**Indoor patrol and disinfection robot**

**Who and why**
- Hospitals and public buildings want one wheeled robot that patrols the lobby, takes temperatures, checks masks and identity cards, speaks reminders and disinfects hands without touch.
- Facility staff run it among the public.

**Use**
- 60 a year
- At least 0.8 m/s on level floors; ramps to 1:12
- 6 h per charge
- Turns on the spot in a 1,100 mm passage
- Pushed away by one person when the battery is flat

**Size and mass**
- At most 750 wide, 950 long and 1,600 mm high, in any pose
- At most 90 kg, filled

**Looking at people**
- Face cameras at least 1.2 m up; they turn 150° each way and tilt from 30° down to 60° up
- Video all round

**Hand disinfection**
- At least 4 L of dilute chlorine or peroxide solution
- Outlet 1.0 to 1.25 m up, with 80 mm of free height for a hand

**Safety**
- Stops within 500 mm from full speed on a dry, level floor, and before open stairs
- Stands a 100 N sideways push at 1.2 m
- The moving head presses a caught finger with at most 140 N (ISO/TS 15066)

**Must fit**
- The buyer's charging docks: sprung contacts 47 mm (minus) and 71 mm (plus) above the floor, 29.2 V, 10 A

**Environment**
- Indoors, wiped daily with disinfectant

**Cost and maker**
- Parts and material below €16,000 each
- Tooling below €15,000 in all
- The maker is a small builder of special machines, with two fitters for assembly

# The design

**What the lobby asks of the base**

I take 75 kg dry and 80 kg filled as the mass to design for.

- A 1:12 ramp pulls back with 80 × 9.81 × 0.083 = 65 N. Rolling adds about 16 N, and accelerating at 1 m/s² another 80 N. That is 161 N, or 8 N m at each 200 mm wheel.
- A 100 N push at 1.2 m is 120 N m of tipping moment. Within 750 mm of width, only weight and a wide stance resist it.
- Turning in 1,100 mm limits how far any corner may lie from the turning centre.

**Layout: what loses, and why**

| Choice | Option | Result |
|---|---|---|
| Driven wheels | At the tail, casters in front | Turning circle about 1.47 m: fails |
| | **In the middle, four casters** | 0.97 m |
| Wheel mounting | Rigid | Hangs 12 mm in the air at the foot of a 1:12 ramp |
| | **Sprung trailing arms** | Almost 16 mm of travel each way |
| Large shells | Injection moulded | Moulds this large would use up the tooling budget |
| | **Vacuum formed** | Simple forms; routing trims the openings |
| Head drive | Spur or planetary gears | The nose-heavy pods need a brake to stay up |
| | **Worm** | Should hold without power |

**Keeping the tyres on the floor**

Each spring presses with 1.75 N/mm × 40 mm = 70 N, 220 mm behind the arm's pivot. The wheel is 135 mm behind it, so the tyre gets 70 × 220/135 = 114 N. With the weight of arm, motor and wheel, about 170 N stands on each tyre.

Braking unloads a trailing wheel. I therefore put the pivot only 65 mm above the floor, so the load falls by 65/135, about half the braking force. At a friction of 0.5, 137 N remain on each tyre. The robot then slows at 2 × 137 × 0.5/80 = 1.7 m/s² and stops from 0.85 m/s in 0.21 m.

Each motor gives 0.8 N m. Through 25:1 that is about 18 N m at the wheel, against the 8 needed. At 3,000 rpm the wheel would reach 1.26 m/s; the safety controller limits it to 0.85 m/s. The axle runs in two 6204 bearings. The rim is dished, so that the tyre's centre plane falls within the outer bearing, and the reducer carries almost no wheel load.

**Seeing people, stairs and the dock**

- A safety scanner under the nose brakes for anything it sees within 0.6 m, unless the robot creeps at 0.1 m/s. It answers in 70 ms, and controller and brakes take 50 ms, so the robot stops in 0.10 + 0.21 = 0.31 m.
- Four cliff sensors, 220 mm up, look 22° down. The front spots lie at least 485 mm ahead of the caster wheels, in either caster position. Stopping takes 0.06 + 0.21 = 0.27 m.
- Foam switching edges round nose and tail catch low obstacles that the scanner misses.
- The 29.2 V dock suits a 25.6 V LiFePO4 pack. Two brass strips sit at the dock's heights, 21 mm behind the bumper's face. A diode keeps them dead away from the dock.

**A tower that people lean on**

Four 25 mm steel tubes carry a plate 692 mm up. Two 20 × 40 mm aluminium bars rise from it, behind the lidar. A 100 N push at 1.2 m bends them with 100 × 508 = 51 N m: 5 MPa from the front and at most 10 from the side, of the alloy's 240; the M6 end screws in tension see about 770 and 1,270 N each. The thin plates at both ends of the bars bend more and have still to be worked out. Because the bars stand behind the lidar, it sees the front half turn only. Reversing is therefore held to 0.1 m/s.

Above the lidar come a ring with four cameras for the all-round view, the column with card reader and spray head, and the pan-tilt head.

**A head that lets go of a finger**

Pan and tilt each have the same drive: a NEMA 17 stepper, a 2:1 belt and a 50:1 worm. At the driver's 0.7 A it could give about 11 N m, while the pods need about 0.34 N m. On a finger under a pod that would be over 300 N. So a tolerance ring between worm wheel and shaft slips at 2.8 N m. Sensors read the shafts themselves, so a slip is noticed and nothing needs homing.

**Pieces, materials and processes at 60 a year**

| Pieces | Material | Process and what it asks |
|---|---|---|
| Floor plate, walls, rails, lugs, brackets | Steel S235 | Laser cut, bent, mostly welded; the weight sits low |
| Arms, housings, rims | Aluminium 6061 | Milled or turned; the arm's two bores in one set-up |
| Axles, shafts, spindle, worms | Steel C45 | Turned, ground on bearing seats |
| Worm wheels | Phosphor bronze | Turned and hobbed |
| Skirt, body halves, deck | ABS, 3 mm | Vacuum formed; walls lean for release |
| Neck, camera band, column, caps | PA12 | Sintered; bosses need no tool |
| Spray head | PVC | Milled; straight drilled ways |
| Tank | HDPE | Rotationally moulded; generous radii |

Screw holes in the shell's flanks are 8 mm for M4, under washers. They take up 2 mm of weld scatter each way, which saves fitting time.

**Bought parts**

Motors, reducers, brakes, drivers, safety controller, lidar, cameras, scanner, casters, pump and battery are catalogue parts. The power board, the head board and the light boards are our own.

**Cables and hose**

The tower loom and the 6 mm hose climb behind the lidar. The five leads for the tilt drive and pods pass a slip ring under the hollow pan spindle, so panning twists none of them. A cup with a weep hole catches leaks under the hose connector in the column.

**Assembly and service**

The frame is welded first. Drive modules, equipment, shells, tower and head follow. At 60 a year the two fitters have about four working days for each robot; whether that is enough has to be timed on the first. Six screws free the rear body half, which slides out from under the deck and, once its leads are unplugged, bares tank and electronics. The leads of the pan-tilt unit part at two couplers behind the column door. A hatch lifts out and bares the filler and a lever that releases both wheel brakes by cable; four snap studs seat it, and two key latches lock it.

**Check against the brief**

| Target | Verdict |
|---|---|
| Width, length | Met: 679 of 750 and 823 of 950 mm; the hatch lifts out, because open on hinges it would make the robot about 1,050 mm long |
| Height | Met: 1,400 mm, 1,446 with the pods tilting up, of 1,600 |
| Mass | Met as estimated: 80 of 90 kg filled |
| Turning | Met: 0.97 m circle in 1.10 m |
| Speed | Met: 0.85 m/s for the 0.8 asked, the most that ramps allow |
| Ramp 1:12 | Met on paper: 12 of 16 mm travel, 8 of 18 N m; at the foot, where the springs slacken, 2 × (170 − 56) × 0.5 = 114 N of grip against 65 + 16 N |
| Stopping | Met on paper at a friction of 0.5: 0.31 of 0.5 m; stairs 0.27 of 0.485 m |
| 6 h | To be tested: 768 Wh at about 126 W is 6.1 h, with no reserve, so an aged pack falls short; a larger one, with its bay, must come first |
| Liquid | Met: 194 × 154 × 164 mm inside, about 4.8 L after its radii, for 4 L |
| Outlet | Met: 1,122 mm up (1,000 to 1,250), 94 mm free (80) |
| Face cameras | Met: lenses 1,347 mm up (1,200); ±170° pan (150°), −34° to +90° tilt (−30° to +60°); how exactly the thermal one reads skin is to be tested |
| All-round video | Met: four fisheye cameras, a quarter turn apart |
| 100 N push | Met on paper: 75 × 9.81 × 0.19/1.2 = 116 N with the casters turned inward, of which the rocking takes about 10 N; the wider base (see Stance) would raise the 116 to 135 N |
| Finger force | Met on paper: 90 of 140 N at the lower stop; the pods' rear edge passes 34 mm above the stay, and a finger needs 25 |
| Pushing by hand | Open: brakes release without power and rolling takes 16 N, but the drag of the reducers, driven backward, must be measured |
| Dock | Heights met: strips at 47 and 71 mm; 10 A is within the diode's 15 A fuse; the contacts must reach 21 mm past the bumper's face, which the buyer has to confirm, or the strips must come forward |
| Disinfectant | To be tested; PVC, stainless steel, HDPE and PP carry the liquid, and pump, hose and seals must suit it too, as must the paint, acrylic and bare aluminium that are wiped daily |
| Parts cost, tooling | Not costed: quotes must be summed against €16,000 and €15,000 before release; formed and sintered covers, one drive design for pan and tilt and catalogue parts serve them |

Trade-offs, and what they still call for:

- **Finger.** The lower stop pin stands at −34°, and the cameras still look 30° down. There the pods' front edge stays almost 15 mm above the column's cap and presses a finger with (2.8 + 0.34)/0.035 = 90 N. At −45° the gap would be 9.5 mm and the force 154 N.
- **Stance.** A push at the head tips the robot at about 100 N. Before it tips, it rocks by about 2° on its wheel springs. The base and its casters must go 30 mm further out on each side, which gives 75 × 9.81 × 0.22/1.4 = 116 N, less what the rocking takes; it is then 739 mm wide and turns in 1.01 m. Until then the margin at the head is missed: frame, shells, lamps, bumpers and looms have still to be worked out at that width. The model that follows doesn't have this change, which holds up its release.
- **Ramps.** Going down 1:12, stopping from 1 m/s would take about 0.7 m, more than the scanner's braking field. The route alone can't guard people there, so the safety controller holds the robot to 0.85 m/s everywhere: slowing at (137 − 65)/80 = 0.9 m/s², it stops in 0.10 + 0.40 = 0.50 m.
- **Bumper.** It gives 18 mm at nose and tail, enough at 0.1 m/s but not at full speed. The computer therefore slows the robot to that speed as soon as the depth camera sees a foot or anything else low ahead; if tests show that it misses some, a larger, safety-rated 3D camera must take its place.
- **Worm.** Whether it holds under vibration needs a test.
- **Wiper.** With the pods right down, its arm passes about 8 mm above the spray head's stay; at −45° it would be 1.3 mm.

design.py (build123d, millimetres) builds the pieces and their assembly, and ends with product, the parts list, where each made piece names the folder of its shop programs. Its other words: bodies: what moves as one, the first standing still; joins: how the copies of a body hold; joints: a tree, each at 0 in the pose drawn; stops: copies that meet at the end of a range; couples: gears, screws, belts and cables; rolls: how it runs on the floor; springs: their two ends; cables: drawn only; order: each copy with the way it comes from, and how far; show: about six seconds of the product at work; along: threaded on before the wire is fixed; bends: pressed aside as the other moves; carries: the load of its use; yearly: how many are made in a year; spec: the ratings, loads, sizes and flows of such a product; drives: what moves each axis; tools: tool points with their payload. Part 1 of 6:

FILE: design.py
"""Indoor patrol and disinfection robot: two driven wheels, a sensor tower and a pan-tilt head. The nose points to -y."""

import math
from functools import cache

from build123d import *


# ---------------------------------------------------------------- sizes: shells of the base
WALL, GLUE_GAP, SHELL_HOLE = 3, 0.1, 5
LEAN = 4  # of the body's walls, in degrees
BODY_Z, BODY_HALF, BODY_END, BODY_R = 211, 300, 365, 105
SHOULDER_R, SEAM_Y, SEAM_GAP = 20, -30, 1
ROOF_Z, ROOF_SLOPE, ROOF_TOP, ROOF_BLEND = 572, 23, 683, 60  # ROOF_Z: over the axle
DECK_HALVES, DECK_ENDS, DECK_RADII, DECK_LAP = (261, 243), (-333, 309), (76, 50), 14  # front, rear
HOOD_ROWS = [(428, 198, -330, 218, 125), (677, 173, -128, 212, 88), (695, 159, -107, 205, 79)]
HOOD_TOP, HOOD_FOOT_R, HOOD_CREST_R = HOOD_ROWS[-1][0], 3, 12
HOOD_OPENING = (77, -52, 165, 12)  # under the neck
DECK_SCREWS = [(s * x, y) for x, y in ((221, -194), (90, 290)) for s in (-1, 1)]
SKIRT_Z, SKIRT_HALF, SKIRT_END, SKIRT_R, SKIRT_DRAFT = 92, 328, 388, 106, 3
SKIRT_KNEE, LEDGE_Z, SHOULDER_ARC, LEDGE_INSETS = 138, 170, 78, (14, 26, 14)  # side, front, rear
RISER_FOOT, RISER_FRONT, RISER_TOP = (169, 308, -299, 366, 103), -296, 236
BODY_SCREW_Z, BODY_SCREW_YS, BODY_SCREW_HOLE = 224, (-170, -70, 70, 170), 8  # the holes take up 2 of the frame's scatter each way
GRILLE_ZS, GRILLE_HALVES, GRILLE_SLOTS, GRILLE_PITCH = (304, 368), (150, 179), 5, 11.5  # bottom, top
LAMP_VIEW = 40  # the headlights look this far round the corner, in degrees
LAMP_LENS = [(-113, 304), (-101, 283), (-45, 283), (5, 293), (62, 314), (58, 381), (-20, 371), (-86, 369)]  # across that view, and z
LAMP_WINDOW = [(-109, 305), (-104, 297), (-45, 297), (5, 303), (57, 319), (54, 376), (-20, 367), (-84, 365)]
LAMP_BACK, LAMP_WALL, LAMP_BOARD_AT, LAMP_BOARD, LAMP_OPENING = -317.5, 2.5, (207, 334), (54, 38), (36, 32)
SONAR_X, SONAR_Z, SONAR_PITCH, SONAR_D, SONAR_SLOT = 205, 245, 24, 16, (48, 24)
REAR_SONAR_Z = 270
HATCH, HATCH_Z, HATCH_OPENING = (276, 216), 410, (256, 196, 30)
STUD_HOLE, STUD_HEAD = 11, (13, 1.5)  # of the snap studs in the hatch's corners; the head's diameter and height
LATCH_Y, LATCH_RANGE, LATCH_CAM_Z, LATCH_CAM_T, LATCH_SQUARE = 83, (0, 90), -10.05, 3, 6  # one below and one above the middle; their nuts just fit the opening's height
LOCK_D, KEYWAY = 13, (8, 1.6)  # the lock in the latch's knob
FAN, FAN_X, FAN_Z, FAN_PITCH = 80, 60, 590, 71.5
MAIN_SWITCH_AT, PANEL_HOLE = (-178, 450), 22.3
STOP_AT = (183, 287)
STROBE_AT, STROBE_TOE, STROBE, STROBE_NOSE = (215, 50), 1.8, (48, 186, 22), 28
STROBE_BOARD, STROBE_BOARD_AT, STROBE_HOLES, STROBE_LEAD_AT = (22, 128), 86, 116, 40
POD_FRONT, POD_Z, POD_FACE, POD_SCREW_X, DEPTH_CAMERA = -199, 621, (172, 46), 67, (84, 20, 22)
BOSS_D, BOSS_T = 18, 8
EDGE_ZS, EDGE_T, EDGE_NOSE, EDGE_END, EDGE_SCREW_XS = (106, 130), 13, 25, 235, (-120, 0, 120)  # its depth at the flanks and at the nose
EDGE_SPACER, EDGE_SPACER_HOLE, EDGE_LEAD_HOLE, EDGE_RAIL = (5.3, 8, 6), 13, 13, 5.5
BLOCK_ZS, BLOCK_HALF, BLOCK_T, BLOCK_WING, BLOCK_SCREW = (36, 86), 98, 14, (130, 4, 28), (120, 66)  # a wing: half length, thickness, height
BLOCK_TOP, BLOCK_RIM_Z, BLOCK_RIM_XS = 95, 89, (20, 88)  # its upper rim and the four small screws in it
BLOCK_CHIN, BLOCK_TAPER = 64, 30  # half width at its foot, and the slope of its lower corners in degrees
APRON_SLOT, APRON_SLOT_TURN, APRON_SLOT_Z = (28, 7), 15, 61  # one in each front corner, so many degrees round it
BLOCK_NOSE = (2 * BLOCK_HALF - 12, BLOCK_ZS[1] - BLOCK_ZS[0] - 4, 8)  # what looks through the apron: width, height, corner radius
STRIP, STRIP_ZS, STRIP_PROUD, STRIP_SCREW_X, STRIP_TAP = (124, 10), (47, 71), 2, 40, 8.2  # their faces lie 21 behind the bumper's, which gives 18
TERMINAL_SPACER, TERMINAL_HOLE, TERMINAL_WASHER = (4.3, 8, 8), 9, (4.3, 9, 1)  # a strip's terminal stands free in the block
LUG_RING_T, LUG_BARREL, LUG_REACH = 1, (5.5, 9), 18  # of its ring terminal
SCANNER_Y, SCANNER_D, SCANNER_HOLE, SCANNER_TOP, SCANNER_SCREW_X = -333, 58, 60, 206, 20
SCANNER_PLUGS, SCANNER_PLUG_Z = {"safety": -7, "data": 7}, 16

# ---------------------------------------------------------------- sizes: frame and equipment, all
FLOOR_Z, FLOOR_T = 130, 3
FLOOR_TOP = FLOOR_Z + FLOOR_T
APRON_Z, APRON_HALF, APRON_END, APRON_R, APRON_T = 52, 320, 380.5, 98, 2  # 2.5 to 3 inside the skirt
WELL, MOTOR_GAP = (158, 284, 112), 44  # wheel well, which the spring's seat passes too: x from, x to, half length; half width of the motors' slot
FLOOR_GROMMETS, GROMMET_D = [(-60, -277), (-135, 335)], 22
POST, POST_WALL, POST_R, POST_X, POST_YS = 25, 2, 3, 95, (-60, 160)
SIDE_X, SIDE_T, SIDE_TOP, SIDE_END, SIDE_FLANGE = POST_X + POST / 2, 2, 310, 285, 135
FLANGE_X, SHELF_YS, MOUNT_YS, STRAP_Y = 125, (-250, -125), (-25, 125), 250
RAIL_T, RAIL_END, RAIL_TOP, RAIL_FOOT = 1.5, 186, 234, 315
BAY, BAY_T, BATTERY_Y, TANK_Y = (203.8, 163.8, 35), 1.5, -171, 263
BAY_Z = FLOOR_TOP + BAY_T
BATTERY, TANK, TANK_WALL, TANK_R = (200, 160, 170), (200, 160, 170), 3, 14  # turned, each passes between the posts
FILLER_X, FILLER_Y, FILLER_D, FILLER_H, FILLER_DOME, FILLER_BORE, FILLER_SEAT = 45, 36, 48, 20, 10, 43, 16
FILLERS = [(-FILLER_X, FILLER_Y), (FILLER_X, FILLER_Y)]  # the left neck is for filling; the right one keeps the suction lance
SHELF, SHELF_Y, SHEET_T, STRAP_T, PAD_T = (270, 150), -190, 2, 4, 8
TRAY, TRAY_Y, MOUNT_H = (430, 180, 15), 50, 15
TRAY_Z = SIDE_TOP + MOUNT_H
COMPUTER, COMPUTER_AT = (150, 115, 55), (110, 50)
POWER_BOARD, POWER_BOARD_AT, BOARD_T, STANDOFF_H = (170, 120), (-105, 50), 1.6, 10
ROUTER, ROUTER_AT = (70, 90, 25), (58, -205)
CONTACTOR, CONTACTOR_AT = (40, 40, 52), (-20, -150)
FUSE, FUSE_AT = (26, 56, 24), (-80, -185)
MINUS_BAR, MINUS_BAR_AT, MINUS_STUDS = (62, 16, 14), (-25, -240), (-22.5, -7.5, 7.5, 22.5)
DRIVER, DRIVER_AT = (110, 76, 32), (-185, 253)  # y, z on the side wall
DIODE, DIODE_AT = (50, 30, 20), (-170, -225)
# The cliff sensors look out through the skirt's riser. The front beams meet the floor 555 ahead of the casters and 78 outside them, so every wheel stays inside the four spots.
CLIFF_X, CLIFF_YS, CLIFF_Z, CLIFF_DIP, CLIFF_TOE = 162, (-276, 300), 220, 22, 15  # degrees down and outward
CLIFF_D, CLIFF_H, CLIFF_WINDOW = 12, 30, 25
CLIFF_BRACKET_W, CLIFF_BRACKET_T, CLIFF_BRACKET_FOOT, CLIFF_BRACKET_SEAT = 26, 2, 18, (20, 13)  # its seat reaches so far below and above the sensor
TIE_YS, TIE_Z, TIE_PITCH, TIE_HOLE = (-270, -100, 0, 100, 270), 290, 12, 5  # pairs of holes for the harness's cable ties
RELEASE_RANGE, RELEASE_PIVOT, RELEASE_ARM, RELEASE_L, RELEASE_FOOT, RELEASE_SCREW_X = (0, 50), (3, 14), 10, 90, (56, 26, 4), 21
PUMP_AT, PUMP_FEET = (215, 170), (56, 56)
CASTER_AT, CASTER_D, CASTER_TRAIL, CASTER_HOLES = (225, 282), 100, 35, (75, 45)
WELD_NUT_HOLE, WELD_NUT_COLLAR = 10.5, (10.4, 0.9)  # DIN 929 M8 centres itself by its collar
POWER_PLUGS = {
    **{name: (10 * k - 70, -50) for k, name in enumerate(["left lamp", None, "left blue", "right blue", "right lamp", None, "router"]) if name},
    **{name: (10 * k - 70, 50) for k, name in enumerate(["left red", None, "palm", "left fan", "right fan", "level", "right red"]) if name},
    **{f"sonar {k}": (15 * k, -50) for k in range(1, 5)}, **{f"sonar {k + 4}": (15 * k + 7, -40) for k in range(1, 5)},
    "pump": (15, 50), "tower": (55, 50), "computer": (70, 20), "bus": (70, 0), "supply": (-75, -25), "safety": (-75, 22.5),
}
SAFETY_PLUGS = {
    **{name: (20 * k - 40, 18) for k, name in enumerate(["left stop", "right stop", "release", "supply", "bus"])},
    **{name: (20 * k - 40, 0) for k, name in enumerate(["cliff 3", "cliff 4", "cliff 2", "scanner", "cliff 1"])},
    **{name: (20 * k - 40, -18) for k, name in enumerate(["rear edge", "front edge", "right driver", "left driver", "contactor"])},
}

# ---------------------------------------------------------------- sizes: drive modules, all
TRACK, WHEEL_D, WHEEL_W, RIM_D = 480, 200, 50, 170
AXLE_Z, AXLE_D = WHEEL_D / 2, 20
WHEEL_X = (TRACK - WHEEL_W) / 2
ARM_X, ARM_T, PIVOT_Y, PIN_D, BUSH_D = 172, 20, -135, 16, 20
ARM_MID, PIVOT_DROP = ARM_X + ARM_T / 2, 35
PIVOT_Z = AXLE_Z - PIVOT_DROP  # low, so that driving and braking change the wheel's load by only half their force
ARM_NOSE, ARM_TAIL, SWING = (-178, 10.8), (105, 12), (-6.7, 6.8)  # y and height over the axle; degrees
ARM_SLOT = (-80, -12, 56, 26)  # y, height over the axle, length and width
SEAT_FIT, BORE_FIT, PIN_FIT = 0.01, 0.02, 0.03  # bearings sit on k5 seats and in N7 bores, dowels in holes reamed under size
SLIDE_FIT = 0.01  # the standing outer rings of the tilt and worm bearings slide into H7 bores
LUG_T, LUG_W, BUSH_FLANGE, PIVOT_SHIM = 6, 40, 2, (PIN_D + 0.1, 22, 1.5)  # the shims are chosen from 0.2 to 3, to suit the lugs as welded
LUG_XS = (ARM_X - BUSH_FLANGE - PIVOT_SHIM[2] - 0.1 - LUG_T, ARM_X + ARM_T + BUSH_FLANGE + PIVOT_SHIM[2] + 0.1)
MOTOR_FLANGE, MOTOR_PILOT, MOTOR_PCD, REDUCER_SHAFT, REDUCTION = 60, 50, 70, 14, 25
REDUCER_L, MOTOR_L, BRAKE_L, ENCODER_L = 62, 68, 22, 14
BRAKE_LEVER_AT, BRAKE_LEVER_L, BRAKE_LEVER_RANGE = (-20, 31, 17), 48, (0, 9.5)  # its pivot: across, over the axle, and behind the motor's end
B6204 = (20, 47, 14, 28.6)  # bore, outside, width, inner ring
AXLE_X, BEARING_XS, HUB_XS, HOUSING_FLANGE = 176, (204, 234), (250, 272), 8
# Each spring gives 1.75 N/mm x 40 = 70 N: 170 N stand on each tyre and 100 N on each caster
SPRING_Y, SPRING_D, SPRING_WIRE, SPRING_COILS, SPRING_L, SPRING_FREE = 85, 38, 3, 11, 90, 130
SEAT_FLANGE, SEAT_H, SEAT_TAP, BUFFER_D, BUFFER_H, DROOP_Y = 3, 27, 16, 20, 15, -170
SPRING_Z = AXLE_Z + ARM_TAIL[1] + SEAT_FLANGE
BRIDGE_T, BRIDGE_W, BRIDGE_XS, BRIDGE_SCREW = 5, 60, (120, 157, 203), (138, 14)
BRIDGE_Z = SPRING_Z + SPRING_L + SEAT_FLANGE

# ---------------------------------------------------------------- sizes: tower
TOWER_Y = 50  # the pieces of the tower are drawn about their own axis
TOWER_PLATE_T, TOWER_PLATE_Z = 4, HOOD_TOP - WALL  # its top face
RING_HALF, RING_R, COLLAR_HALF = 146, 75, 150
NECK_FLOOR, NECK_CEILING, LIP_TOP, BAND_ZS, RING_TOP = 727, 836, 872, (894, 997), 1028
GASKET_T, GASKET_GAP, LIDAR_SEAL_D = 1.5, 1, 107.5  # foam above and below the band and round the lidar, squeezed by a third
WEDGE, NICHE_HALF, NICHE_TOP, NICHE_R = [(58, -20), (150, 72)], 54, 806, 9
BAND_SEAM, BAND_SEAM_X = (1, 0.6), 70  # width and depth; one on each side of a camera
LIDAR_Y, LIDAR_D, LIDAR_H, LIDAR_Z, LIDAR_PINS = -20, 103, 72, 723, 88.9
STAND_T, STAND_W, STAND_HALF, STAND_SCREW = 3, 104, 50, (35, 63)
NECK_SCREW, NECK_LUGS = (86, -22), [(128, -50), (128, 50)]
HOOD_SCREWS = [(s * 125, y) for s in (-1, 1) for y in (-50, 50)]
BAR, BAR_SCREW, BAR_TAP, COLUMN_TAP, LOWER_BAR_AT, UPPER_BAR_X = (20, 40), 13, 20, 14, (65, 82), 70
LOOM_HOLE, HOSE_HOLE = (-20, 72, 34), (28, 72, 16)  # x, y, diameter
RING_PLATE_Z, RING_PLATE_T = 880, 6
RING_PLATE_TOP = RING_PLATE_Z + RING_PLATE_T
BAND_SCREWS = [(sx * 113, sy * 113) for sx in (-1, 1) for sy in (-1, 1)]
LENS_Z, BEZEL_D, RING_LENS_D, RING_CAMERA_SCREW = 946, 63, 57, 38
SWITCH, SWITCH_Y, HEAD_BOARD, HEAD_BOARD_Y = (116, 44, 26), -88, (96, 72), -4
HEAD_PLUGS = {"tower": (-25, 29), "pan motor": (0, 29), "tilt motor": (20, 29), "switch": (-25, -26), "pan sensor": (0, -26), "tilt sensor": (15, -26), "wiper": (30, -26)}
COUPLER, COUPLER_Z, COUPLER_SCREW, COUPLER_TAP = (40, 28, 14), 1100, 8, 10  # on the upper posts, behind the column's door
DRIVE_WAYS = {name: 16 - 8 * k for k, name in enumerate(["pan motor", "tilt motor", "tilt sensor", "wiper", "pan sensor"])}
DATA_WAYS = {"thermal": 9, "visible": -9}
COLUMN_HALF, COLUMN_END, COLUMN_R, COLUMN_TOP, COLUMN_SCREW_Z = 90, 85, 25, 1224, 1040
DOOR, DOOR_Z, DOOR_R, DOOR_SCREWS_APART = (126, 156), 1124, 6, (112, 128)  # in the column's back
CAP_ZS, CAP_FLARE, DRIVER_HOLE = (1212, 1222, 1256, 1266), 10, 11
LABEL, LABEL_T, LABEL_Z, READER_SCREW = (82, 33), 2, 1055, (51, 1117)
SPRAY_HALF, SPRAY_ZS, SPRAY_FRONT, SPRAY_EAR = 25, (1189, 1267), -134, (20.5, 1180)
STAY_W, STAY_T, STAY_END = 46, 3, -64  # the plate on the spray head; the wiper passes over it with the pods tilted right down
STAY_HEAD_SCREW, STAY_POST, STAY_POST_D = (18.5, -116), (15, -72), 8
PALM_AT, PALM_D, PALM_L = (9.5, -104), 8, 20  # the palm sensor looks down behind the stems
STEM_X, STEM_Y, STEM_TIP, VALVE_H, INLET_Z, G18 = 8.5, -121, 1122, 14, 1203, (9.728, 0.907)
DRIP_CUP, DRIP_CUP_Z, WEEP_D = (26, 24, 26), 1167, 3  # under the hose's connector
SENSOR_Z, SENSOR_SPOTS = 1240, [(1259, 3), (1245, 15), (1224, 2)]  # lamp, lens, microphone: z and diameter

# ---------------------------------------------------------------- sizes: pan-tilt unit
PAN_RANGE, TILT_RANGE, WIPER_RANGE = (-170, 170), (-34, 90), (0, 105)  # further down, the pods would press a finger too hard
PAN_PLATE_Z, PAN_PLATE_T, PAN_RECESS = 1242, 8, 3
PAN_PLATE_TOP = PAN_PLATE_Z + PAN_PLATE_T
FOOT_D, FOOT_FLANGE_D, FOOT_PILOT, FOOT_FLANGE_TOP, FOOT_TOP, FOOT_LIP = 85, 118, 76, 1269, 1290, 3
FOOT_RELIEF = 0.3  # under its pilot: the foot bears on its flange alone
FOOT_SCREWS = [(sx * 45, sy * 26) for sx in (-1, 1) for sy in (-1, 1)]
CAP_SCREWS = [(0, -70), (0, 70)]
B6008, B6004, B626 = (40, 68, 15, 49.2), (20, 42, 12, 27), (6, 19, 6, 10.2)
PAN_BEARING_ZS = (PAN_PLATE_TOP - PAN_RECESS, FOOT_TOP - FOOT_LIP - B6008[2])
SHAFT_D, SHAFT_BORE, SPINDLE_BORE, SPINDLE_END, SPINDLE_NECK, SPINDLE_PCD = 20, 12, 14, 1201, 46, 57
LOCKNUT, LOCKNUT_PITCH, CIRCLIP = (58, 50, 9), 1.5, (19, 1.2)  # KM8: outside, face, width; DIN 471 20: groove, thickness
SLIP_RING, SLIP_FLANGE, SLIP_SCREW_X, SLIP_Z = (22, 42), (44, 24, 2.4), 17, 1192  # the capsule's diameter and length; SLIP_Z: its flange's face
SLIP_PILOT, SLIP_STUB, SLIP_BUSH, SLIP_LEAD_PCD = 14, 10, (9.6, 14.4, 8), 6.4  # the rubber bush is drawn free
SLIP_BRACKET_W, SLIP_BRACKET_XS, SLIP_BRACKET_SCREWS = 28, (-51, -32, 23.5), [(-44, -7.5), (-44, 7.5)]
V_RING_W = 7  # the fitted width of a V-45A
SPINDLE_FLANGE = (66, FOOT_TOP + V_RING_W, 1300)
PAN_STOP_R, STOP_PIN_D = 38, 4
STOP_PIN_HOLE, LIDAR_PIN_HOLE = STOP_PIN_D - PIN_FIT, 4 - PIN_FIT
CARRIER_T, CARRIER_SCREWS = 5, [(-42, 67), (42, 67)]
TILT_Z = 1354
HEAD_HALF, HEAD_ZS, HEAD_YS, HEAD_ENDS = 54, (-56, 46), (-36, 60), (-62, 68)  # about the tilt axis
ROOM_HALF, ROOM_ZS, ROOM_R = 38, (-48, 41), 7
TAB_SCREWS, TAB_T = [(-30, -32), (-30, 27)], 5
COVER_SCREWS = [(sx * 46, z) for sx in (-1, 1) for z in (-38, 36)]
SEAL_CAP_D, SEAL_CAP_T, SEAL_CAP_PCD, SEAL_D = 60, 4, 50, 28
TILT_SHAFT_HALF, TILT_COLLAR, TILT_SLOT, CROSS_PIN_X, TILT_STOP_R = 73, 24, (-10, 26, 10), -32, 26
MODULE, WHEEL_TEETH, WORM_D, WORM_HALF, BACKLASH = 1, 50, 16, 12, 0.15
LEAD_ANGLE = math.degrees(math.asin(MODULE / WORM_D))
WORM_LEAD, WORM_Y = 3.148, 33.1
WORM_WHEEL_W, WORM_HUB, WORM_FOOT, WORM_SHIM = 10, (32, -8.9), 15, (13, 19, 0.2)  # the shim is chosen for 0.02 to 0.05 of end float
MAGNET, MAGNET_X, READ_X = (32, 7), -16, -12.5  # the encoder's ring lies on the shaft, 0.1 from the worm wheel
WORM_SHOULDER, BRACKET_YS, BRACKET_ZS, BRACKET_SCREW, PLATE_SCREW = 20, (19, 44, 54), (-26, 19, 28), (49, 10), 10
STEPPER, STEPPER_L, STEPPER_HOLES, STEPPER_AT, MOTOR_PLATE_T = 42.3, 40, 31, (-37.5, 37.5), 3
PULLEY_TEETH, PULLEY_Z, BELT_W = (16, 32), -30.5, 6  # GT2
SLIP_TORQUE, CLUTCH_D, CLUTCH_W = 2.8, 22, 16
# The rear edge passes under the axis, where the ring can't limit its force. So the tail is short: it stays 25 clear of all that stands under it.
CAMERA_X, CAMERA_BOX, CAMERA_WALL, CAMERA_R, CAMERA_YS = 100, 82, 2, 8, (-70, 28)
FACE_T, LENS_DROP, HUB_PCD = 8, 7, 40
VISOR_HALF, VISOR_T, VISOR_DROP, VISOR_PEAK = 44.5, 1, 18, 10
THERMAL_D, VISIBLE_D, VISIBLE_RING, POD_LAMPS = 28, 41, 46, [(-17, 27), (14, 27)]
POD_LAMP_D, LIGHT_SENSOR = 15, (26, 7)  # the sensor's height and diameter
WIPER_AT, WIPER_NOSE, WIPER_HUB, WIPER_T = (27, -22), 8, 12, 5
BLADE_BACK, BLADE_LIP, BLADE_RS, BLADE_PRESS = (3, 1), (0.5, 3), (10, 50), 0.3  # back and lip: width and height; from and to along the arm
WIPER_Z = BLADE_BACK[1] + BLADE_LIP[1] - BLADE_PRESS


# ---------------------------------------------------------------- features
ADD, CUT, KEEP = Mode.ADD, Mode.SUBTRACT, Mode.INTERSECT
SIDES = (-1, 1)
X, Y, Z = Vector(1, 0, 0), Vector(0, 1, 0), Vector(0, 0, 1)
CLEAR = {2: 2.4, 3: 3.4, 4: 4.5, 5: 5.5, 6: 6.6, 8: 9}
PITCH = {2: 0.4, 3: 0.5, 4: 0.7, 5: 0.8, 6: 1, 8: 1.25}
CLINCH_HOLE, INSERT_HOLE = {3: 4.2, 4: 5.4, 6: 8.7}, {3: 4, 4: 5}


def tan(degrees):
    return math.tan(math.radians(degrees))


def cos(degrees):
    return math.cos(math.radians(degrees))


def sin(degrees):
    return math.sin(math.radians(degrees))


def grid(width, length, x=0, y=0):
    return [(x + sx * width / 2, y + sy * length / 2) for sx in SIDES for sy in SIDES]


def ring_of(diameter, count, start=0):
    return [(diameter / 2 * cos(start + 360 * k / count), diameter / 2 * sin(start + 360 * k / count)) for k in range(count)]


def top(z):
    return Plane.XY.offset(z)


def under(z):
    """The plane at height z that looks down; its y is the part's -y."""
    return Plane((0, 0, z), X, -Z)


def front(y):
    """The plane at y that looks forward, with x and z as its axes."""
    return Plane.XZ.offset(-y)


def flank(x):
    """The plane at x that looks toward +x, with y and z as its axes."""
    return Plane.YZ.offset(x)


def at(point, up=Z, across=None):
    """A place with its z along up."""
    up = Vector(up).normalized()
    across = Vector(across) if across is not None else Y if abs(up.X) > 0.9 else X
    return Plane(Vector(point), (across - up * across.dot(up)).normalized(), up).location


def rounds(plane, diameter, depth, spots=((0, 0),), mode=ADD):
    """Round bosses that stand depth out of a plane."""
    with BuildSketch(plane) as sketch:
        with Locations(*spots):
            Circle(diameter / 2)
    extrude(sketch.sketch, depth, mode=mode)


def holes(plane, diameter, depth, spots=((0, 0),)):
    """Holes that go depth into a plane; a negative depth goes the way it looks."""
    rounds(plane, diameter, -depth, spots, CUT)


def blind(plane, diameter, depth, spots=((0, 0),), core=None):
    """Drilled holes that end in the drill's point; core is the tap drill."""
    r, way = (core or diameter) / 2, math.copysign(1, depth)
    holes(plane, diameter, depth, spots)
    with Locations(*[plane.location * Pos(x, y, -depth) * Rot(90 + 90 * way, 0, 0) for x, y in spots]):
        Cone(r, 0, 0.6 * r, align=(Align.CENTER, Align.CENTER, Align.MIN), mode=CUT)


def tapped(plane, size, depth, spots=((0, 0),)):
    blind(plane, size, depth, spots, size - PITCH[size])


def sunk(plane, size, depth, spots=((0, 0),)):
    """Clearance holes with a countersink for ISO 10642."""
    r, way = 1.12 * size + 0.05, math.copysign(1, depth)
    holes(plane, CLEAR[size], depth, spots)
    with Locations(*[plane.location * Pos(x, y) * Rot(90 + 90 * way, 0, 0) for x, y in spots]):
        Cone(r, 1, r - 1, align=(Align.CENTER, Align.CENTER, Align.MIN), mode=CUT)


def lead_in(plane, diameter, way=1, spots=((0, 0),), size=0.5):
    with Locations(*[plane.location * Pos(x, y) * Rot(90 + 90 * way, 0, 0) for x, y in spots]):
        Cone(diameter / 2 + size, diameter / 2, size, align=(Align.CENTER, Align.CENTER, Align.MIN), mode=CUT)


def pad(plane, width, length, depth, spots=((0, 0),), r=0, mode=ADD):
    """Rectangles with corner radius r that stand depth out of a plane; with r at half the width they are slots."""
    with BuildSketch(plane) as sketch:
        with Locations(*spots):
            if r >= min(width, length) / 2:
                SlotOverall(max(width, length), min(width, length), rotation=90 * (length > width))
            elif r:
                RectangleRounded(width, length, r)
            else:
                Rectangle(width, length)
    extrude(sketch.sketch, depth, mode=mode)


def outline(plane, corners, r=0):
    """A polygon with rounded corners."""
    turn = sum(a[0] * b[1] - a[1] * b[0] for a, b in zip(corners, [*corners[1:], corners[0]]))
    with BuildSketch(plane) as sketch:
        Polygon(*corners[:: 1 if turn > 0 else -1], align=None)
        if r:
            fillet(sketch.vertices(), r)
    return sketch.sketch


def turned(*corners, mode=ADD):
    """A revolve about z through corners (diameter, z)."""
    revolve(outline(Plane.XZ, [(d / 2, z) for d, z in corners]), Axis.Z, mode=mode)


def strip(plane, corners, thick, radius, width):
    """Bent sheet, width along the plane's normal and centred on it. The corners run along one face; the metal lies to their right."""
    points = [Vector(*c) for c in corners]
    rights = [(b - a).normalized().cross(Z) for a, b in zip(points, points[1:])]
    mitres = [(a + b) / (1 + a.dot(b)) for a, b in zip([rights[0], *rights], [*rights, rights[-1]])]
    others = [p + m * thick for p, m in zip(points, mitres)]
    with BuildSketch(plane) as sketch:
        Polygon(*others, *points[::-1], align=None)
        for k in range(1, len(points) - 1):
            inner, outer = (points[k], others[k])[:: 1 if rights[k - 1].cross(rights[k]).Z > 0 else -1]
            for corner, r in ((outer, radius + thick), (inner, radius)):
                fillet(sketch.vertices().sort_by_distance(corner)[0], r)
    extrude(sketch.sketch, width / 2, both=True)


def plan(z, half, nose, tail, r):
    """A rounded rectangle on the centre line at height z."""
    with BuildSketch(top(z)) as sketch:
        with Locations((0, (nose + tail) / 2)):
            RectangleRounded(2 * half, tail - nose, r)
    return sketch.sketch


def square(z, half, r, end=None):
    return plan(z, half, -(end or half), end or half, r)


def level(part, z):
    """The edges of a part that lie wholly at height z."""
    return [e for e in part.edges() if all(abs(e.position_at(k / 3).Z - z) < 1e-3 for k in range(4))]


def within(rows, depth, lid=True):
    """The rows of a loft that lies depth under the loft through rows; with lid, under its flat top too."""
    leans = [[math.atan2(way * (a[i] - b[i]), b[0] - a[0]) for i, way in ((1, 1), (2, -1), (3, 1))] for a, b in zip(rows, rows[1:])]
    inner = []
    for k, (z, half, nose, tail, r) in enumerate(rows):
        below, above = leans[max(k - 1, 0)], leans[min(k, len(leans) - 1)]
        drop = depth * lid if k == len(leans) else depth * sum(math.sin((a + b) / 2) / math.cos((a - b) / 2) for a, b in zip(below, above)) / 3 * (k > 0)
        share = (z - rows[max(k - 1, 0)][0]) / (rows[min(k + 1, len(leans))][0] - rows[max(k - 1, 0)][0])
        side, fore, aft = [sum(w * (depth / math.cos(v) - drop * math.tan(v)) for v, w in zip(pair, (share, 1 - share))) for pair in zip(below, above)]
        inner.append((z - drop, half - side, nose + fore, tail - aft, r - (2 * side + fore + aft) / 4))
    return inner


# ---------------------------------------------------------------- the skin of the base
def roof_z(y):
    return min(ROOF_Z + y * tan(ROOF_SLOPE), ROOF_TOP)


def on_roof(x, y):
    """The place on the deck over x, y, with its z square to the slope."""
    slope = ROOF_SLOPE * (roof_z(y) < ROOF_TOP)
    return Pos(x, y, roof_z(y) + WALL / cos(slope)) * Rot(slope, 0, 0)


def on_end(way, x, z):
    """The place on the body's nose (-1) or tail (1), with its z outward and its y up the wall."""
    return at((x, way * (BODY_END - (z - BODY_Z) * tan(LEAN)), z), (0, way * cos(LEAN), sin(LEAN)), X * -way)


def on_side(way, y, z):
    return at((way * (BODY_HALF - (z - BODY_Z) * tan(LEAN)), y, z), (way * cos(LEAN), 0, sin(LEAN)))


def on_strobe(side, end):
    """The place of a strobe lens: end is -1 for the blue one in front and 1 for the red one."""
    return on_roof(side * STROBE_AT[0], STROBE_AT[1]) * Rot(0, 0, side * STROBE_TOE + 90 - 90 * end)


def lamp_view(side):
    return Plane((0, 0, 0), (side * cos(LAMP_VIEW), sin(LAMP_VIEW), 0), (sin(LAMP_VIEW), -side * cos(LAMP_VIEW), 0))


def lamp_prism(corners, side, mode):
    """Cuts or keeps what lies behind an outline on a front corner."""
    extrude(outline(lamp_view(side).offset(side * 300), corners, 4.5), side * 200, mode=mode)


def grille_outline(inset=0):
    (z0, z1), (low, high) = GRILLE_ZS, GRILLE_HALVES
    rise = (z1 - z0) / 2 - inset
    return [(inset - low, -rise), (low - inset, -rise), (high - 1.6 * inset, rise), (1.6 * inset - high, rise)]


def deck_outline(inset=0):
    """The deck as seen from above."""
    (wide, narrow), (nose, tail) = DECK_HALVES, DECK_ENDS
    with BuildSketch(top(400)) as sketch:
        Polygon((inset - wide, nose + inset), (wide - inset, nose + inset), (narrow - inset, tail - inset), (inset - narrow, tail - inset), align=None)
        fillet(sketch.vertices().group_by(Axis.Y)[0], DECK_RADII[0] - inset)
        fillet(sketch.vertices().group_by(Axis.Y)[-1], DECK_RADII[1] - inset)
    return sketch.sketch


def roof_opening():
    """The body's opening under the deck, with a tab for each of the deck's screws"""
    rim = deck_outline(DECK_LAP).moved(Pos(0, 0, -400))
    with BuildSketch(top(400)) as sketch:
        add(rim)
        for x, y in DECK_SCREWS:
            with Locations((x + math.copysign(20, x), y) if y < 0 else (x, y + 10)):
                SlotOverall(72 if y < 0 else 52, 32, rotation=90 * (y > 0), mode=CUT)
        roots = [v for v in sketch.vertices() if rim.wire().distance_to(v) < 1e-3 and min(math.dist((v.X, v.Y), spot) for spot in DECK_SCREWS) < 40]
        fillet(roots, 5)
        with Locations(*[(s * STOP_AT[0], STOP_AT[1] - 6) for s in SIDES]):
            SlotOverall(44, 32, rotation=90)
    return sketch.sketch


@cache
def under_roof(depth):
    """All that lies deeper than depth under the body's sloping roof."""
    z, level_z = ROOF_Z - depth / cos(ROOF_SLOPE), ROOF_TOP - depth
    with BuildPart() as room:
        with BuildSketch(Plane.YZ) as side:
            Polygon((-450, 0), (450, 0), (450, level_z), ((level_z - z) / tan(ROOF_SLOPE), level_z), (-450, z - 450 * tan(ROOF_SLOPE)), align=None)
            fillet(side.vertices().group_by(Axis.Y)[-1].sort_by(Axis.X)[0], ROOF_BLEND - depth)
        extrude(amount=400, both=True)
    return room.part


@cache
def body_walls(depth, foot=BODY_Z):
    """The body's leaning walls as a solid from the height foot up, depth under their skin."""
    inset = depth / cos(LEAN) + (foot - BODY_Z) * tan(LEAN)
    with BuildPart() as form:
        extrude(square(foot, BODY_HALF - inset, BODY_R - inset, BODY_END - inset), ROOF_TOP + 20 - foot, taper=LEAN)
    return form.part


@cache
def body_form(depth, foot=BODY_Z):
    with BuildPart() as form:
        add(body_walls(depth, foot))
        add(under_roof(depth), mode=KEEP)
        roof = [f for f in form.faces() if f.normal_at().Z > 0.5]
        fillet([e for f in roof for e in f.edges() if abs(e.center().X) > 1 or abs(e.center().Y) > 300], SHOULDER_R - depth)
    return form.part


def skirt_row(z, depth=0):
    inset = depth + (z - SKIRT_Z) * tan(SKIRT_DRAFT)
    return (z, SKIRT_HALF - inset, inset - SKIRT_END, SKIRT_END - inset, SKIRT_R - inset)


def shoulder_inset(inset, depth, rise):
    """How far the skirt's round shoulder has drawn in at rise over its knee, depth under the skin."""
    high = LEDGE_Z - SKIRT_KNEE
    skin = [Vector(inset * (1 - cos(a)) + high * sin(a) * tan(SKIRT_DRAFT), high * sin(a * SHOULDER_ARC / 90) / sin(SHOULDER_ARC)) for a in range(-1, 93)]
    inner = [b + (c - a).normalized().cross(Z) * depth for a, b, c in zip(skin, skin[1:], skin[2:])]
    a, b = next(pair for pair in zip(inner, inner[1:]) if pair[1].Y >= rise)
    return a.X + (b.X - a.X) * (rise - a.Y) / (b.Y - a.Y)


@cache
def skirt_form(depth, past=0):
    """The skirt as a solid, depth under its skin: a flared foot, a round shoulder, and a riser that enters the body."""
    knee, shoulder = skirt_row(SKIRT_KNEE, depth), []
    for angle in range(0, 91, 15):
        rise = (LEDGE_Z - depth - SKIRT_KNEE) * sin(angle * SHOULDER_ARC / 90) / sin(SHOULDER_ARC)
        side, fore, aft = [shoulder_inset(inset, depth, rise) - shoulder_inset(inset, depth, 0) for inset in LEDGE_INSETS]
        shoulder.append((SKIRT_KNEE + rise, knee[1] - side, knee[2] + fore, knee[3] - aft, knee[4] - side))
    insets = [(z, WALL + GLUE_GAP + (z - BODY_Z) * tan(LEAN)) for z in (BODY_Z, RISER_TOP + past)]
    riser = [RISER_FOOT, *[(z, BODY_HALF - v, RISER_FRONT + v, BODY_END - v, BODY_R - v) for z, v in insets]]
    if not depth:  # the sheet bridges the corner on the ledge
        z, half, nose, tail, r = RISER_FOOT
        riser[:1] = [(z, half + 1.5, nose - 1.5, tail + 1.5, r + 1.5), tuple(a + (b - a) * 0.04 for a, b in zip(*riser[:2]))]
    else:
        riser = within([(2 * RISER_FOOT[0] - BODY_Z, *[2 * a - b for a, b in zip(riser[0][1:], riser[1][1:])]), *riser[1:]], depth, False)
        share = (LEDGE_Z - depth - 1 - riser[0][0]) / (riser[1][0] - riser[0][0])
        riser[0] = tuple(a + (b - a) * share for a, b in zip(*riser[:2]))
    with BuildPart() as form:
        loft([plan(*row) for row in (skirt_row(SKIRT_Z - past, depth), knee)], ruled=True)
        loft([plan(*row) for row in shoulder])
        loft([plan(*row) for row in riser], ruled=True)
    return form.part


@cache
def deck_form(depth):
    """The roof with the hood on it as a solid, depth under the deck's skin."""
    rows = within(HOOD_ROWS, depth)
    with BuildPart() as form:
        loft([plan(*row) for row in rows], ruled=True)
        add(under_roof(depth - WALL))
        foot = [e for e in form.edges() for p in [e.center()] if abs(p.Z - (WALL - depth) / cos(ROOF_SLOPE) - roof_z(p.Y)) < 0.1 and abs(p.X) < 250 and -340 < p.Y < 235]
        fillet(foot, HOOD_FOOT_R + depth)
        fillet(level(form, rows[1][0]), HOOD_CREST_R - depth)
        fillet(level(form, rows[2][0]), 8 - depth)
    return form.part


# ---------------------------------------------------------------- hole patterns and places that several pieces share
GRILLE_PLACE, HATCH_PLACE = on_end(-1, 0, sum(GRILLE_ZS) / 2), on_end(1, 0, HATCH_Z)
FAN_PLACES, MAIN_SWITCH_PLACE = [on_end(1, s * FAN_X, FAN_Z) for s in SIDES], on_end(1, *MAIN_SWITCH_AT)
STROBE_PLACES = [on_strobe(s, end) for end in SIDES for s in SIDES]
STROBE_BOARD_HOLES = [(0, s * STROBE_HOLES / 2) for s in SIDES]
STROBE_SCREWS = [(x, STROBE_BOARD_AT + y) for x, y in STROBE_BOARD_HOLES]
LATCH_SPOTS, HATCH_STUDS = [(0, s * LATCH_Y) for s in SIDES], grid(HATCH[0] - 25, HATCH[1] - 25)
REAR_SONARS = [on_end(1, s * SONAR_X, REAR_SONAR_Z) for s in SIDES]
CLIFF_FEET = [Pos(s * CLIFF_X, y, FLOOR_TOP) * Rot(0, 0, 90 + end * (90 - s * CLIFF_TOE)) for end, y in zip(SIDES, CLIFF_YS) for s in SIDES]  # their -y looks out
CLIFF_SEAT = at((0, 0, CLIFF_Z - FLOOR_TOP), (0, cos(CLIFF_DIP), sin(CLIFF_DIP)))  # on a bracket; the beam leaves along its -z
CLIFFS = [foot * CLIFF_SEAT for foot in CLIFF_FEET]
CLIFF_WINDOWS = [at(Plane.XZ.offset(-wall).intersect(Axis(beam.origin, beam.z_dir)), Y * math.copysign(1, wall))
                 for beam in map(Plane, CLIFFS) for wall in [RISER_FOOT[2 if beam.origin.Y < 0 else 3]]]
RELEASE_SCREWS, COUPLER_SCREWS = [(s * RELEASE_SCREW_X, 0) for s in SIDES], [(0, s * COUPLER_SCREW) for s in SIDES]
VENT, VENT_SPOTS = (58, 7), [(0, 13 * k) for k in range(-2, 3)]
SONAR_SPOTS = [(s * SONAR_PITCH / 2, 0) for s in SIDES]
SPEAKER_X, SPEAKER_HOLES, SPEAKER_DEPTH = 95, (44, 35), 12
LAMP_SCREWS, LAMP_LEAD_AT = [(s * 23, 0) for s in SIDES], (LAMP_BOARD_AT[0], LAMP_BOARD_AT[1] - 14)
POD_OPENING, DEPTH_SCREWS = (152, 29, -172), [(s * 22.5, 0) for s in SIDES]
BLOCK_RIM_SCREWS = [(s * x, BLOCK_RIM_Z) for s in SIDES for x in BLOCK_RIM_XS]
STRIP_SCREWS, STRIP_MIDDLES = [(s * STRIP_SCREW_X, z) for z in STRIP_ZS for s in SIDES], [(0, z) for z in STRIP_ZS]
STRIP_TAPS, STRIP_BACK = [(k * STRIP_SCREW_X, 0) for k in (-1, 0, 1)], BLOCK_T + STRIP_PROUD - STRIP[1]
STAY_HEAD_SCREWS, STAY_POSTS = [[(s * x, y) for s in SIDES] for x, y in (STAY_HEAD_SCREW, STAY_POST)]
SLIP_SCREWS = [(s * SLIP_SCREW_X, 0) for s in SIDES]
EDGE_LEAD_X, DEPTH_LEAD_X, USB_C_WAY, USB_A_WAY = -60, 33, (14, 8), (18, 10)  # the ways pass the plugs' overmoulds
CASTERS = [(sx * CASTER_AT[0], sy * CASTER_AT[1]) for sy in SIDES for sx in SIDES]
CASTER_SCREWS = [spot for caster in CASTERS for spot in grid(*CASTER_HOLES, *caster)]
BRIDGE_SCREWS = [(s * BRIDGE_SCREW[0], SPRING_Y + v * BRIDGE_SCREW[1]) for s in SIDES for v in SIDES]
SCANNER_SCREWS = [(s * SCANNER_SCREW_X, SCANNER_Y) for s in SIDES]
MOTOR_SCREWS = ring_of(MOTOR_PCD, 4, 45)


def ears(size, x=0, y=0):
    """The two fixing holes of a boxed unit, one at each end of its x."""
    return [(x + s * (size[0] / 2 + 6), y) for s in SIDES]


def corners(size, x=0, y=0):
    return grid(size[0] - 10, size[1] - 10, x, y)


SHELF_NUTS = ears(ROUTER, *ROUTER_AT) + ears(CONTACTOR, *CONTACTOR_AT) + ears(FUSE, *FUSE_AT) + ears(MINUS_BAR, *MINUS_BAR_AT)
FLOOR_NUTS = grid(*PUMP_FEET, *PUMP_AT) + ears(DIODE, *DIODE_AT)
COMPUTER_NUTS = grid(COMPUTER[0] + 12, 80, *COMPUTER_AT)
POWER_BOARD_HOLES = corners(POWER_BOARD) + [(0, s * (POWER_BOARD[1] / 2 - 5)) for s in SIDES]
LOWER_BAR_SCREWS = [(s * LOWER_BAR_AT[0], LOWER_BAR_AT[1] + v * BAR_SCREW) for s in SIDES for v in SIDES]
UPPER_BAR_SCREWS = grid(2 * UPPER_BAR_X, 2 * BAR_SCREW)
STAND_SCREWS = grid(2 * STAND_SCREW[0], 2 * STAND_SCREW[1], 0, LIDAR_Y)
NECK_SCREWS, NECK_LUG_SCREWS = [(s * NECK_SCREW[0], NECK_SCREW[1]) for s in SIDES], [(s * x, y) for s in SIDES for x, y in NECK_LUGS]
RING_CAMERAS = [Rot(0, 0, 90 * k) * at((0, -RING_HALF, LENS_Z), -Y) for k in range(4)]
RING_CAMERA_SCREWS, RING_CAMERA_SEAT = [(s * RING_CAMERA_SCREW, 0) for s in SIDES], 10
BRACKET_SCREWS = [(BRACKET_SCREW[0], s * BRACKET_SCREW[1]) for s in SIDES]
PAN_BRACKET_SCREWS = [(-z, y) for y, z in BRACKET_SCREWS]
PLATE_SCREWS = grid(2 * PLATE_SCREW, 26, 0, 35.5)
READ_SCREWS = [(READ_X, s * 9.5) for s in SIDES]
SEAL_CAP_SCREWS = ring_of(SEAL_CAP_PCD, 3, 30)
STOP_LEAD = math.degrees(math.asin(STOP_PIN_D / TILT_STOP_R))
TILT_STOPS = [(-TILT_STOP_R * cos(a), TILT_STOP_R * sin(a)) for a in (TILT_RANGE[0] - STOP_LEAD, TILT_RANGE[1] + STOP_LEAD)]
HUB_SCREWS = ring_of(HUB_PCD, 4, 45)
CAMERA_SCREWS = [(x, -LENS_DROP + z) for x, z in ((-26, 17), (-26, -17), (26, 17))]
POD_SCREW_YS = (CAMERA_YS[0] + FACE_T / 2, CAMERA_YS[1] - FACE_T / 2)


# ---------------------------------------------------------------- shells of the base and what sits in them
def make_skirt():
    with BuildPart() as skirt:
        add(skirt_form(0))
        add(skirt_form(WALL, 5), mode=CUT)
        holes(top(LEDGE_Z + 5), SCANNER_HOLE, 20, [(0, SCANNER_Y)])
        for s in SIDES:
            for y in BODY_SCREW_YS:
                holes(Plane(on_side(s, y, BODY_SCREW_Z)), BODY_SCREW_HOLE, 10)
            for x in EDGE_SCREW_XS:
                holes(Plane(at((x, s * SKIRT_END, sum(EDGE_ZS) / 2), Y * s)), EDGE_SPACER_HOLE, 8)
            holes(Plane(at((EDGE_LEAD_X * -s, s * SKIRT_END, sum(EDGE_ZS) / 2), Y * s)), EDGE_LEAD_HOLE, 8)
        for place in CLIFF_WINDOWS:
            holes(Plane(place), CLIFF_WINDOW, 14)  # the front pair lies behind the fascia
    return skirt.part


def body_half(way):
    with BuildPart() as half:
        add(body_form(0))
        add(body_form(WALL, BODY_Z - 10), mode=CUT)
        split(bisect_by=Plane((0, SEAM_Y + way * SEAM_GAP / 2, 0), z_dir=Y * way))
        extrude(roof_opening(), 400, mode=CUT)
        for s in SIDES:
            for y in BODY_SCREW_YS:
                holes(Plane(on_side(s, y, BODY_SCREW_Z)).offset(1), BODY_SCREW_HOLE, 6)
        for x, y in DECK_SCREWS:
            holes(Plane(on_roof(x, y)), SHELL_HOLE, 10)
    return half.part


def make_body_front():
    with BuildPart() as shell:
        add(body_half(-1))
        extrude(outline(Plane(GRILLE_PLACE).offset(2), grille_outline(), 3.5), -8, mode=CUT)
        for s in SIDES:
            lamp_prism(LAMP_WINDOW, s, CUT)
            pad(Plane(on_end(-1, s * SONAR_X, SONAR_Z)).offset(2), *SONAR_SLOT, -12, r=SONAR_SLOT[1] / 2, mode=CUT)
    return shell.part


def make_body_rear():
    """Hatch opening, fan vents"""
    with BuildPart() as shell:
        add(body_half(1))
        hatch = Plane(HATCH_PLACE).offset(1)
        pad(hatch, *HATCH_OPENING[:2], -6, r=HATCH_OPENING[2], mode=CUT)
        holes(hatch, STUD_HOLE, 6, HATCH_STUDS)
        for place in FAN_PLACES:
            pad(Plane(place).offset(1), VENT[0], VENT[1], -6, VENT_SPOTS, r=VENT[1] / 2, mode=CUT)
            holes(Plane(place).offset(1), CLEAR[4], 6, grid(FAN_PITCH, FAN_PITCH))
        holes(Plane(MAIN_SWITCH_PLACE).offset(1), PANEL_HOLE, 6)
        for place in REAR_SONARS:
            pad(Plane(place).offset(2), *SONAR_SLOT, -12, r=SONAR_SLOT[1] / 2, mode=CUT)
    return shell.part

def make_deck():
    with BuildPart() as deck:
        add(deck_form(0))
        extrude(deck_outline(), 400, mode=KEEP)
        add(deck_form(WALL), mode=CUT)
        extrude(plan(HOOD_TOP - 10, *HOOD_OPENING), 20, mode=CUT)
        pad(top(560), *POD_OPENING[:2], 120, [(0, POD_OPENING[2])], r=6, mode=CUT)  # behind the depth camera
        holes(top(HOOD_TOP + 1), SHELL_HOLE, 6, [(x, TOWER_Y + y) for x, y in HOOD_SCREWS + NECK_SCREWS])
        holes(top(HOOD_TOP), PANEL_HOLE, 20, [(s * STOP_AT[0], STOP_AT[1]) for s in SIDES])
        for x, y in DECK_SCREWS:
            holes(Plane(on_roof(x, y)).offset(1), SHELL_HOLE, 6)
        for place in STROBE_PLACES:
            holes(Plane(place).offset(1), CLEAR[3], 6, STROBE_SCREWS)
            holes(Plane(place).offset(1), 9, 6, [(0, STROBE_LEAD_AT)])
    return deck.part


def make_hatch():
    """It lifts out by hand and bares the filler and the brake release lever"""
    with BuildPart() as hatch:
        pad(top(0), *HATCH, WALL, r=20)
        holes(top(WALL), PANEL_HOLE, WALL, LATCH_SPOTS)
        holes(top(0), STUD_HEAD[0] + GLUE_GAP, -STUD_HEAD[1], HATCH_STUDS)  # pockets in its inside
    return hatch.part


def make_boss():
    """Bonded behind a shell to take a heat-set insert"""
    with BuildPart() as boss:
        rounds(top(0), BOSS_D, -BOSS_T)
        holes(top(0), INSERT_HOLE[4], BOSS_T)
    return boss.part


def make_grille():
    rows = [GRILLE_PITCH * (k - (GRILLE_SLOTS - 1) / 2) for k in range(GRILLE_SLOTS)]
    slant = (GRILLE_HALVES[1] - GRILLE_HALVES[0]) / (GRILLE_ZS[1] - GRILLE_ZS[0])
    with BuildPart() as grille:
        extrude(outline(top(0), grille_outline(0.3), 3.5), -WALL - GLUE_GAP)
        pad(top(-WALL - GLUE_GAP), 2 * GRILLE_HALVES[0] - 14, GRILLE_ZS[1] - GRILLE_ZS[0] + 20, -2.5, r=6)  # bonding flange
        rounds(top(-WALL), 7, -SPEAKER_DEPTH + WALL, [spot for s in SIDES for spot in grid(*SPEAKER_HOLES, s * SPEAKER_X)[::3]])
        for y in rows:
            inner, outer = 48 - y * 0.48, sum(GRILLE_HALVES) / 2 - 16 + y * slant
            pad(top(0), outer - inner, 4.5, -WALL - 2.6, [(s * (inner + outer) / 2, y) for s in SIDES], r=2.25, mode=CUT)
        for y in rows[2:]:
            pad(top(0), 16, 4, 1, [(s * (40 - y * 0.48), y) for s in SIDES], r=1)  # the chevron
        holes(top(-SPEAKER_DEPTH), 2.3, -9, [spot for s in SIDES for spot in grid(*SPEAKER_HOLES, s * SPEAKER_X)[::3]])
    return grille.part


def make_lamp_lens_right():
    with BuildPart() as lens:
        add(body_walls(-2 - GLUE_GAP))
        lamp_prism(LAMP_LENS, 1, KEEP)
        add(body_walls(-GLUE_GAP, BODY_Z - 10), mode=CUT)
    return lens.part


def make_lamp_lens_left():
    with BuildPart() as lens:
        add(mirror(make_lamp_lens_right(), Plane.YZ, mode=Mode.PRIVATE))
    return lens.part


def make_lamp_housing_right():
    """A black cup behind the lens. The lamp board is screwed to its back and shines through an opening."""
    face = lambda v: [(151.5 + v, 301), (157.5 + v, 288 + v), (310, 288 + v), (310, 385 - v), (189.5 + v * 0.6, 385 - v)]
    back = lambda v: [(140, -380), (310, -380), (310, -243 - v), (262 + v, -243 - v), (262 + v, -275 - v / 2), (238 + v / 2, LAMP_BACK - v), (140, LAMP_BACK - v)]
    with BuildPart() as room:
        extrude(outline(front(-200), face(LAMP_WALL)), 200)
        extrude(outline(top(250), back(LAMP_WALL)), 200, mode=KEEP)
    with BuildPart() as cup:
        extrude(outline(front(-200), face(0)), 200)
        extrude(outline(top(250), back(0)), 200, mode=KEEP)
        add(body_walls(WALL + GLUE_GAP), mode=KEEP)
        add(room.part, mode=CUT)
        spots = [(LAMP_BOARD_AT[0] + x, LAMP_BOARD_AT[1] + z) for x, z in LAMP_SCREWS]
        rounds(front(LAMP_BACK), 7, 10, spots)
        holes(front(LAMP_BACK), 2.3, -8.5, spots)
        pad(front(LAMP_BACK), *LAMP_OPENING, LAMP_WALL, [LAMP_BOARD_AT], r=3, mode=CUT)
    return cup.part


def make_lamp_housing_left():
    with BuildPart() as cup:
        add(mirror(make_lamp_housing_right(), Plane.YZ, mode=Mode.PRIVATE))
    return cup.part


def make_sonar_bezel():
    with BuildPart() as bezel:
        pad(top(0.5), SONAR_SLOT[0] - 0.3, SONAR_SLOT[1] - 0.3, -9, r=SONAR_SLOT[1] / 2)
        chamfer(level(bezel, 0.5), 0.6)
        holes(top(0.5), SONAR_D + 0.3, 9, SONAR_SPOTS)
        lead_in(top(0.5), SONAR_D + 0.3, 1, SONAR_SPOTS, 1)
    return bezel.part


def make_strobe_lens():
    width, length, height = STROBE
    with BuildPart() as lens:
        loft([plan(0, width / 2, 0.2, length, 4), plan(height, width / 2 - 6, 0.2, length - STROBE_NOSE, 4)], ruled=True)
        fillet(level(lens, height), 2.5)
        loft([plan(0, width / 2 - 2.2, 2.2, length - 3.2, 2), plan(height - 2, width / 2 - 7.6, 2.2, length - STROBE_NOSE - 1, 2)], ruled=True, mode=CUT)
        rounds(top(BOARD_T), 9, height - 1 - BOARD_T, STROBE_SCREWS)  # screwed from under the deck, through its board
        holes(top(BOARD_T), INSERT_HOLE[3] + GLUE_GAP, -8, STROBE_SCREWS)
    return lens.part


def make_depth_pod():
    """The brow on the hood; its origin is the middle of its front face."""
    (width, height), (camera_w, camera_h, camera_l) = POD_FACE, DEPTH_CAMERA
    with BuildPart() as pod:
        with BuildSketch(front(0)):
            RectangleRounded(width, height, 11)
        with BuildSketch(front(70)):
            with Locations((0, 11)):
                RectangleRounded(width - 16, height + 22, 18)
        loft(ruled=True)
        fillet(pod.faces().sort_by(Axis.Y)[0].edges(), 3)
        (z0, _, y0, *_), (z1, _, y1, *_) = HOOD_ROWS[:2]
        split(bisect_by=Plane((0, y0 - POD_FRONT, z0 - POD_Z), z_dir=(0, z0 - z1, y1 - y0)).offset(GLUE_GAP))
        pad(front(0), camera_w + 0.6, camera_h + 0.6, -camera_l, r=camera_h, mode=CUT)
        pad(front(camera_l), 2 * POD_SCREW_X + 16, camera_h + 2, -50, r=5, mode=CUT)  # room for the camera's bracket
        holes(front(0), CLEAR[3], 30, [(s * POD_SCREW_X, 0) for s in SIDES])
    return pod.part


def make_depth_bracket():
    """Holds the depth camera behind the hood"""
    with BuildPart() as bracket:
        pad(front(0), 2 * POD_SCREW_X + 13, 14, -SHEET_T, r=4)
        holes(front(0), CLINCH_HOLE[3], SHEET_T, [(s * POD_SCREW_X, 0) for s in SIDES])
        holes(front(0), CLEAR[3], SHEET_T, DEPTH_SCREWS)
        pad(front(0), *USB_C_WAY, -SHEET_T, [(DEPTH_LEAD_X, 0)], r=2, mode=CUT)
    return bracket.part
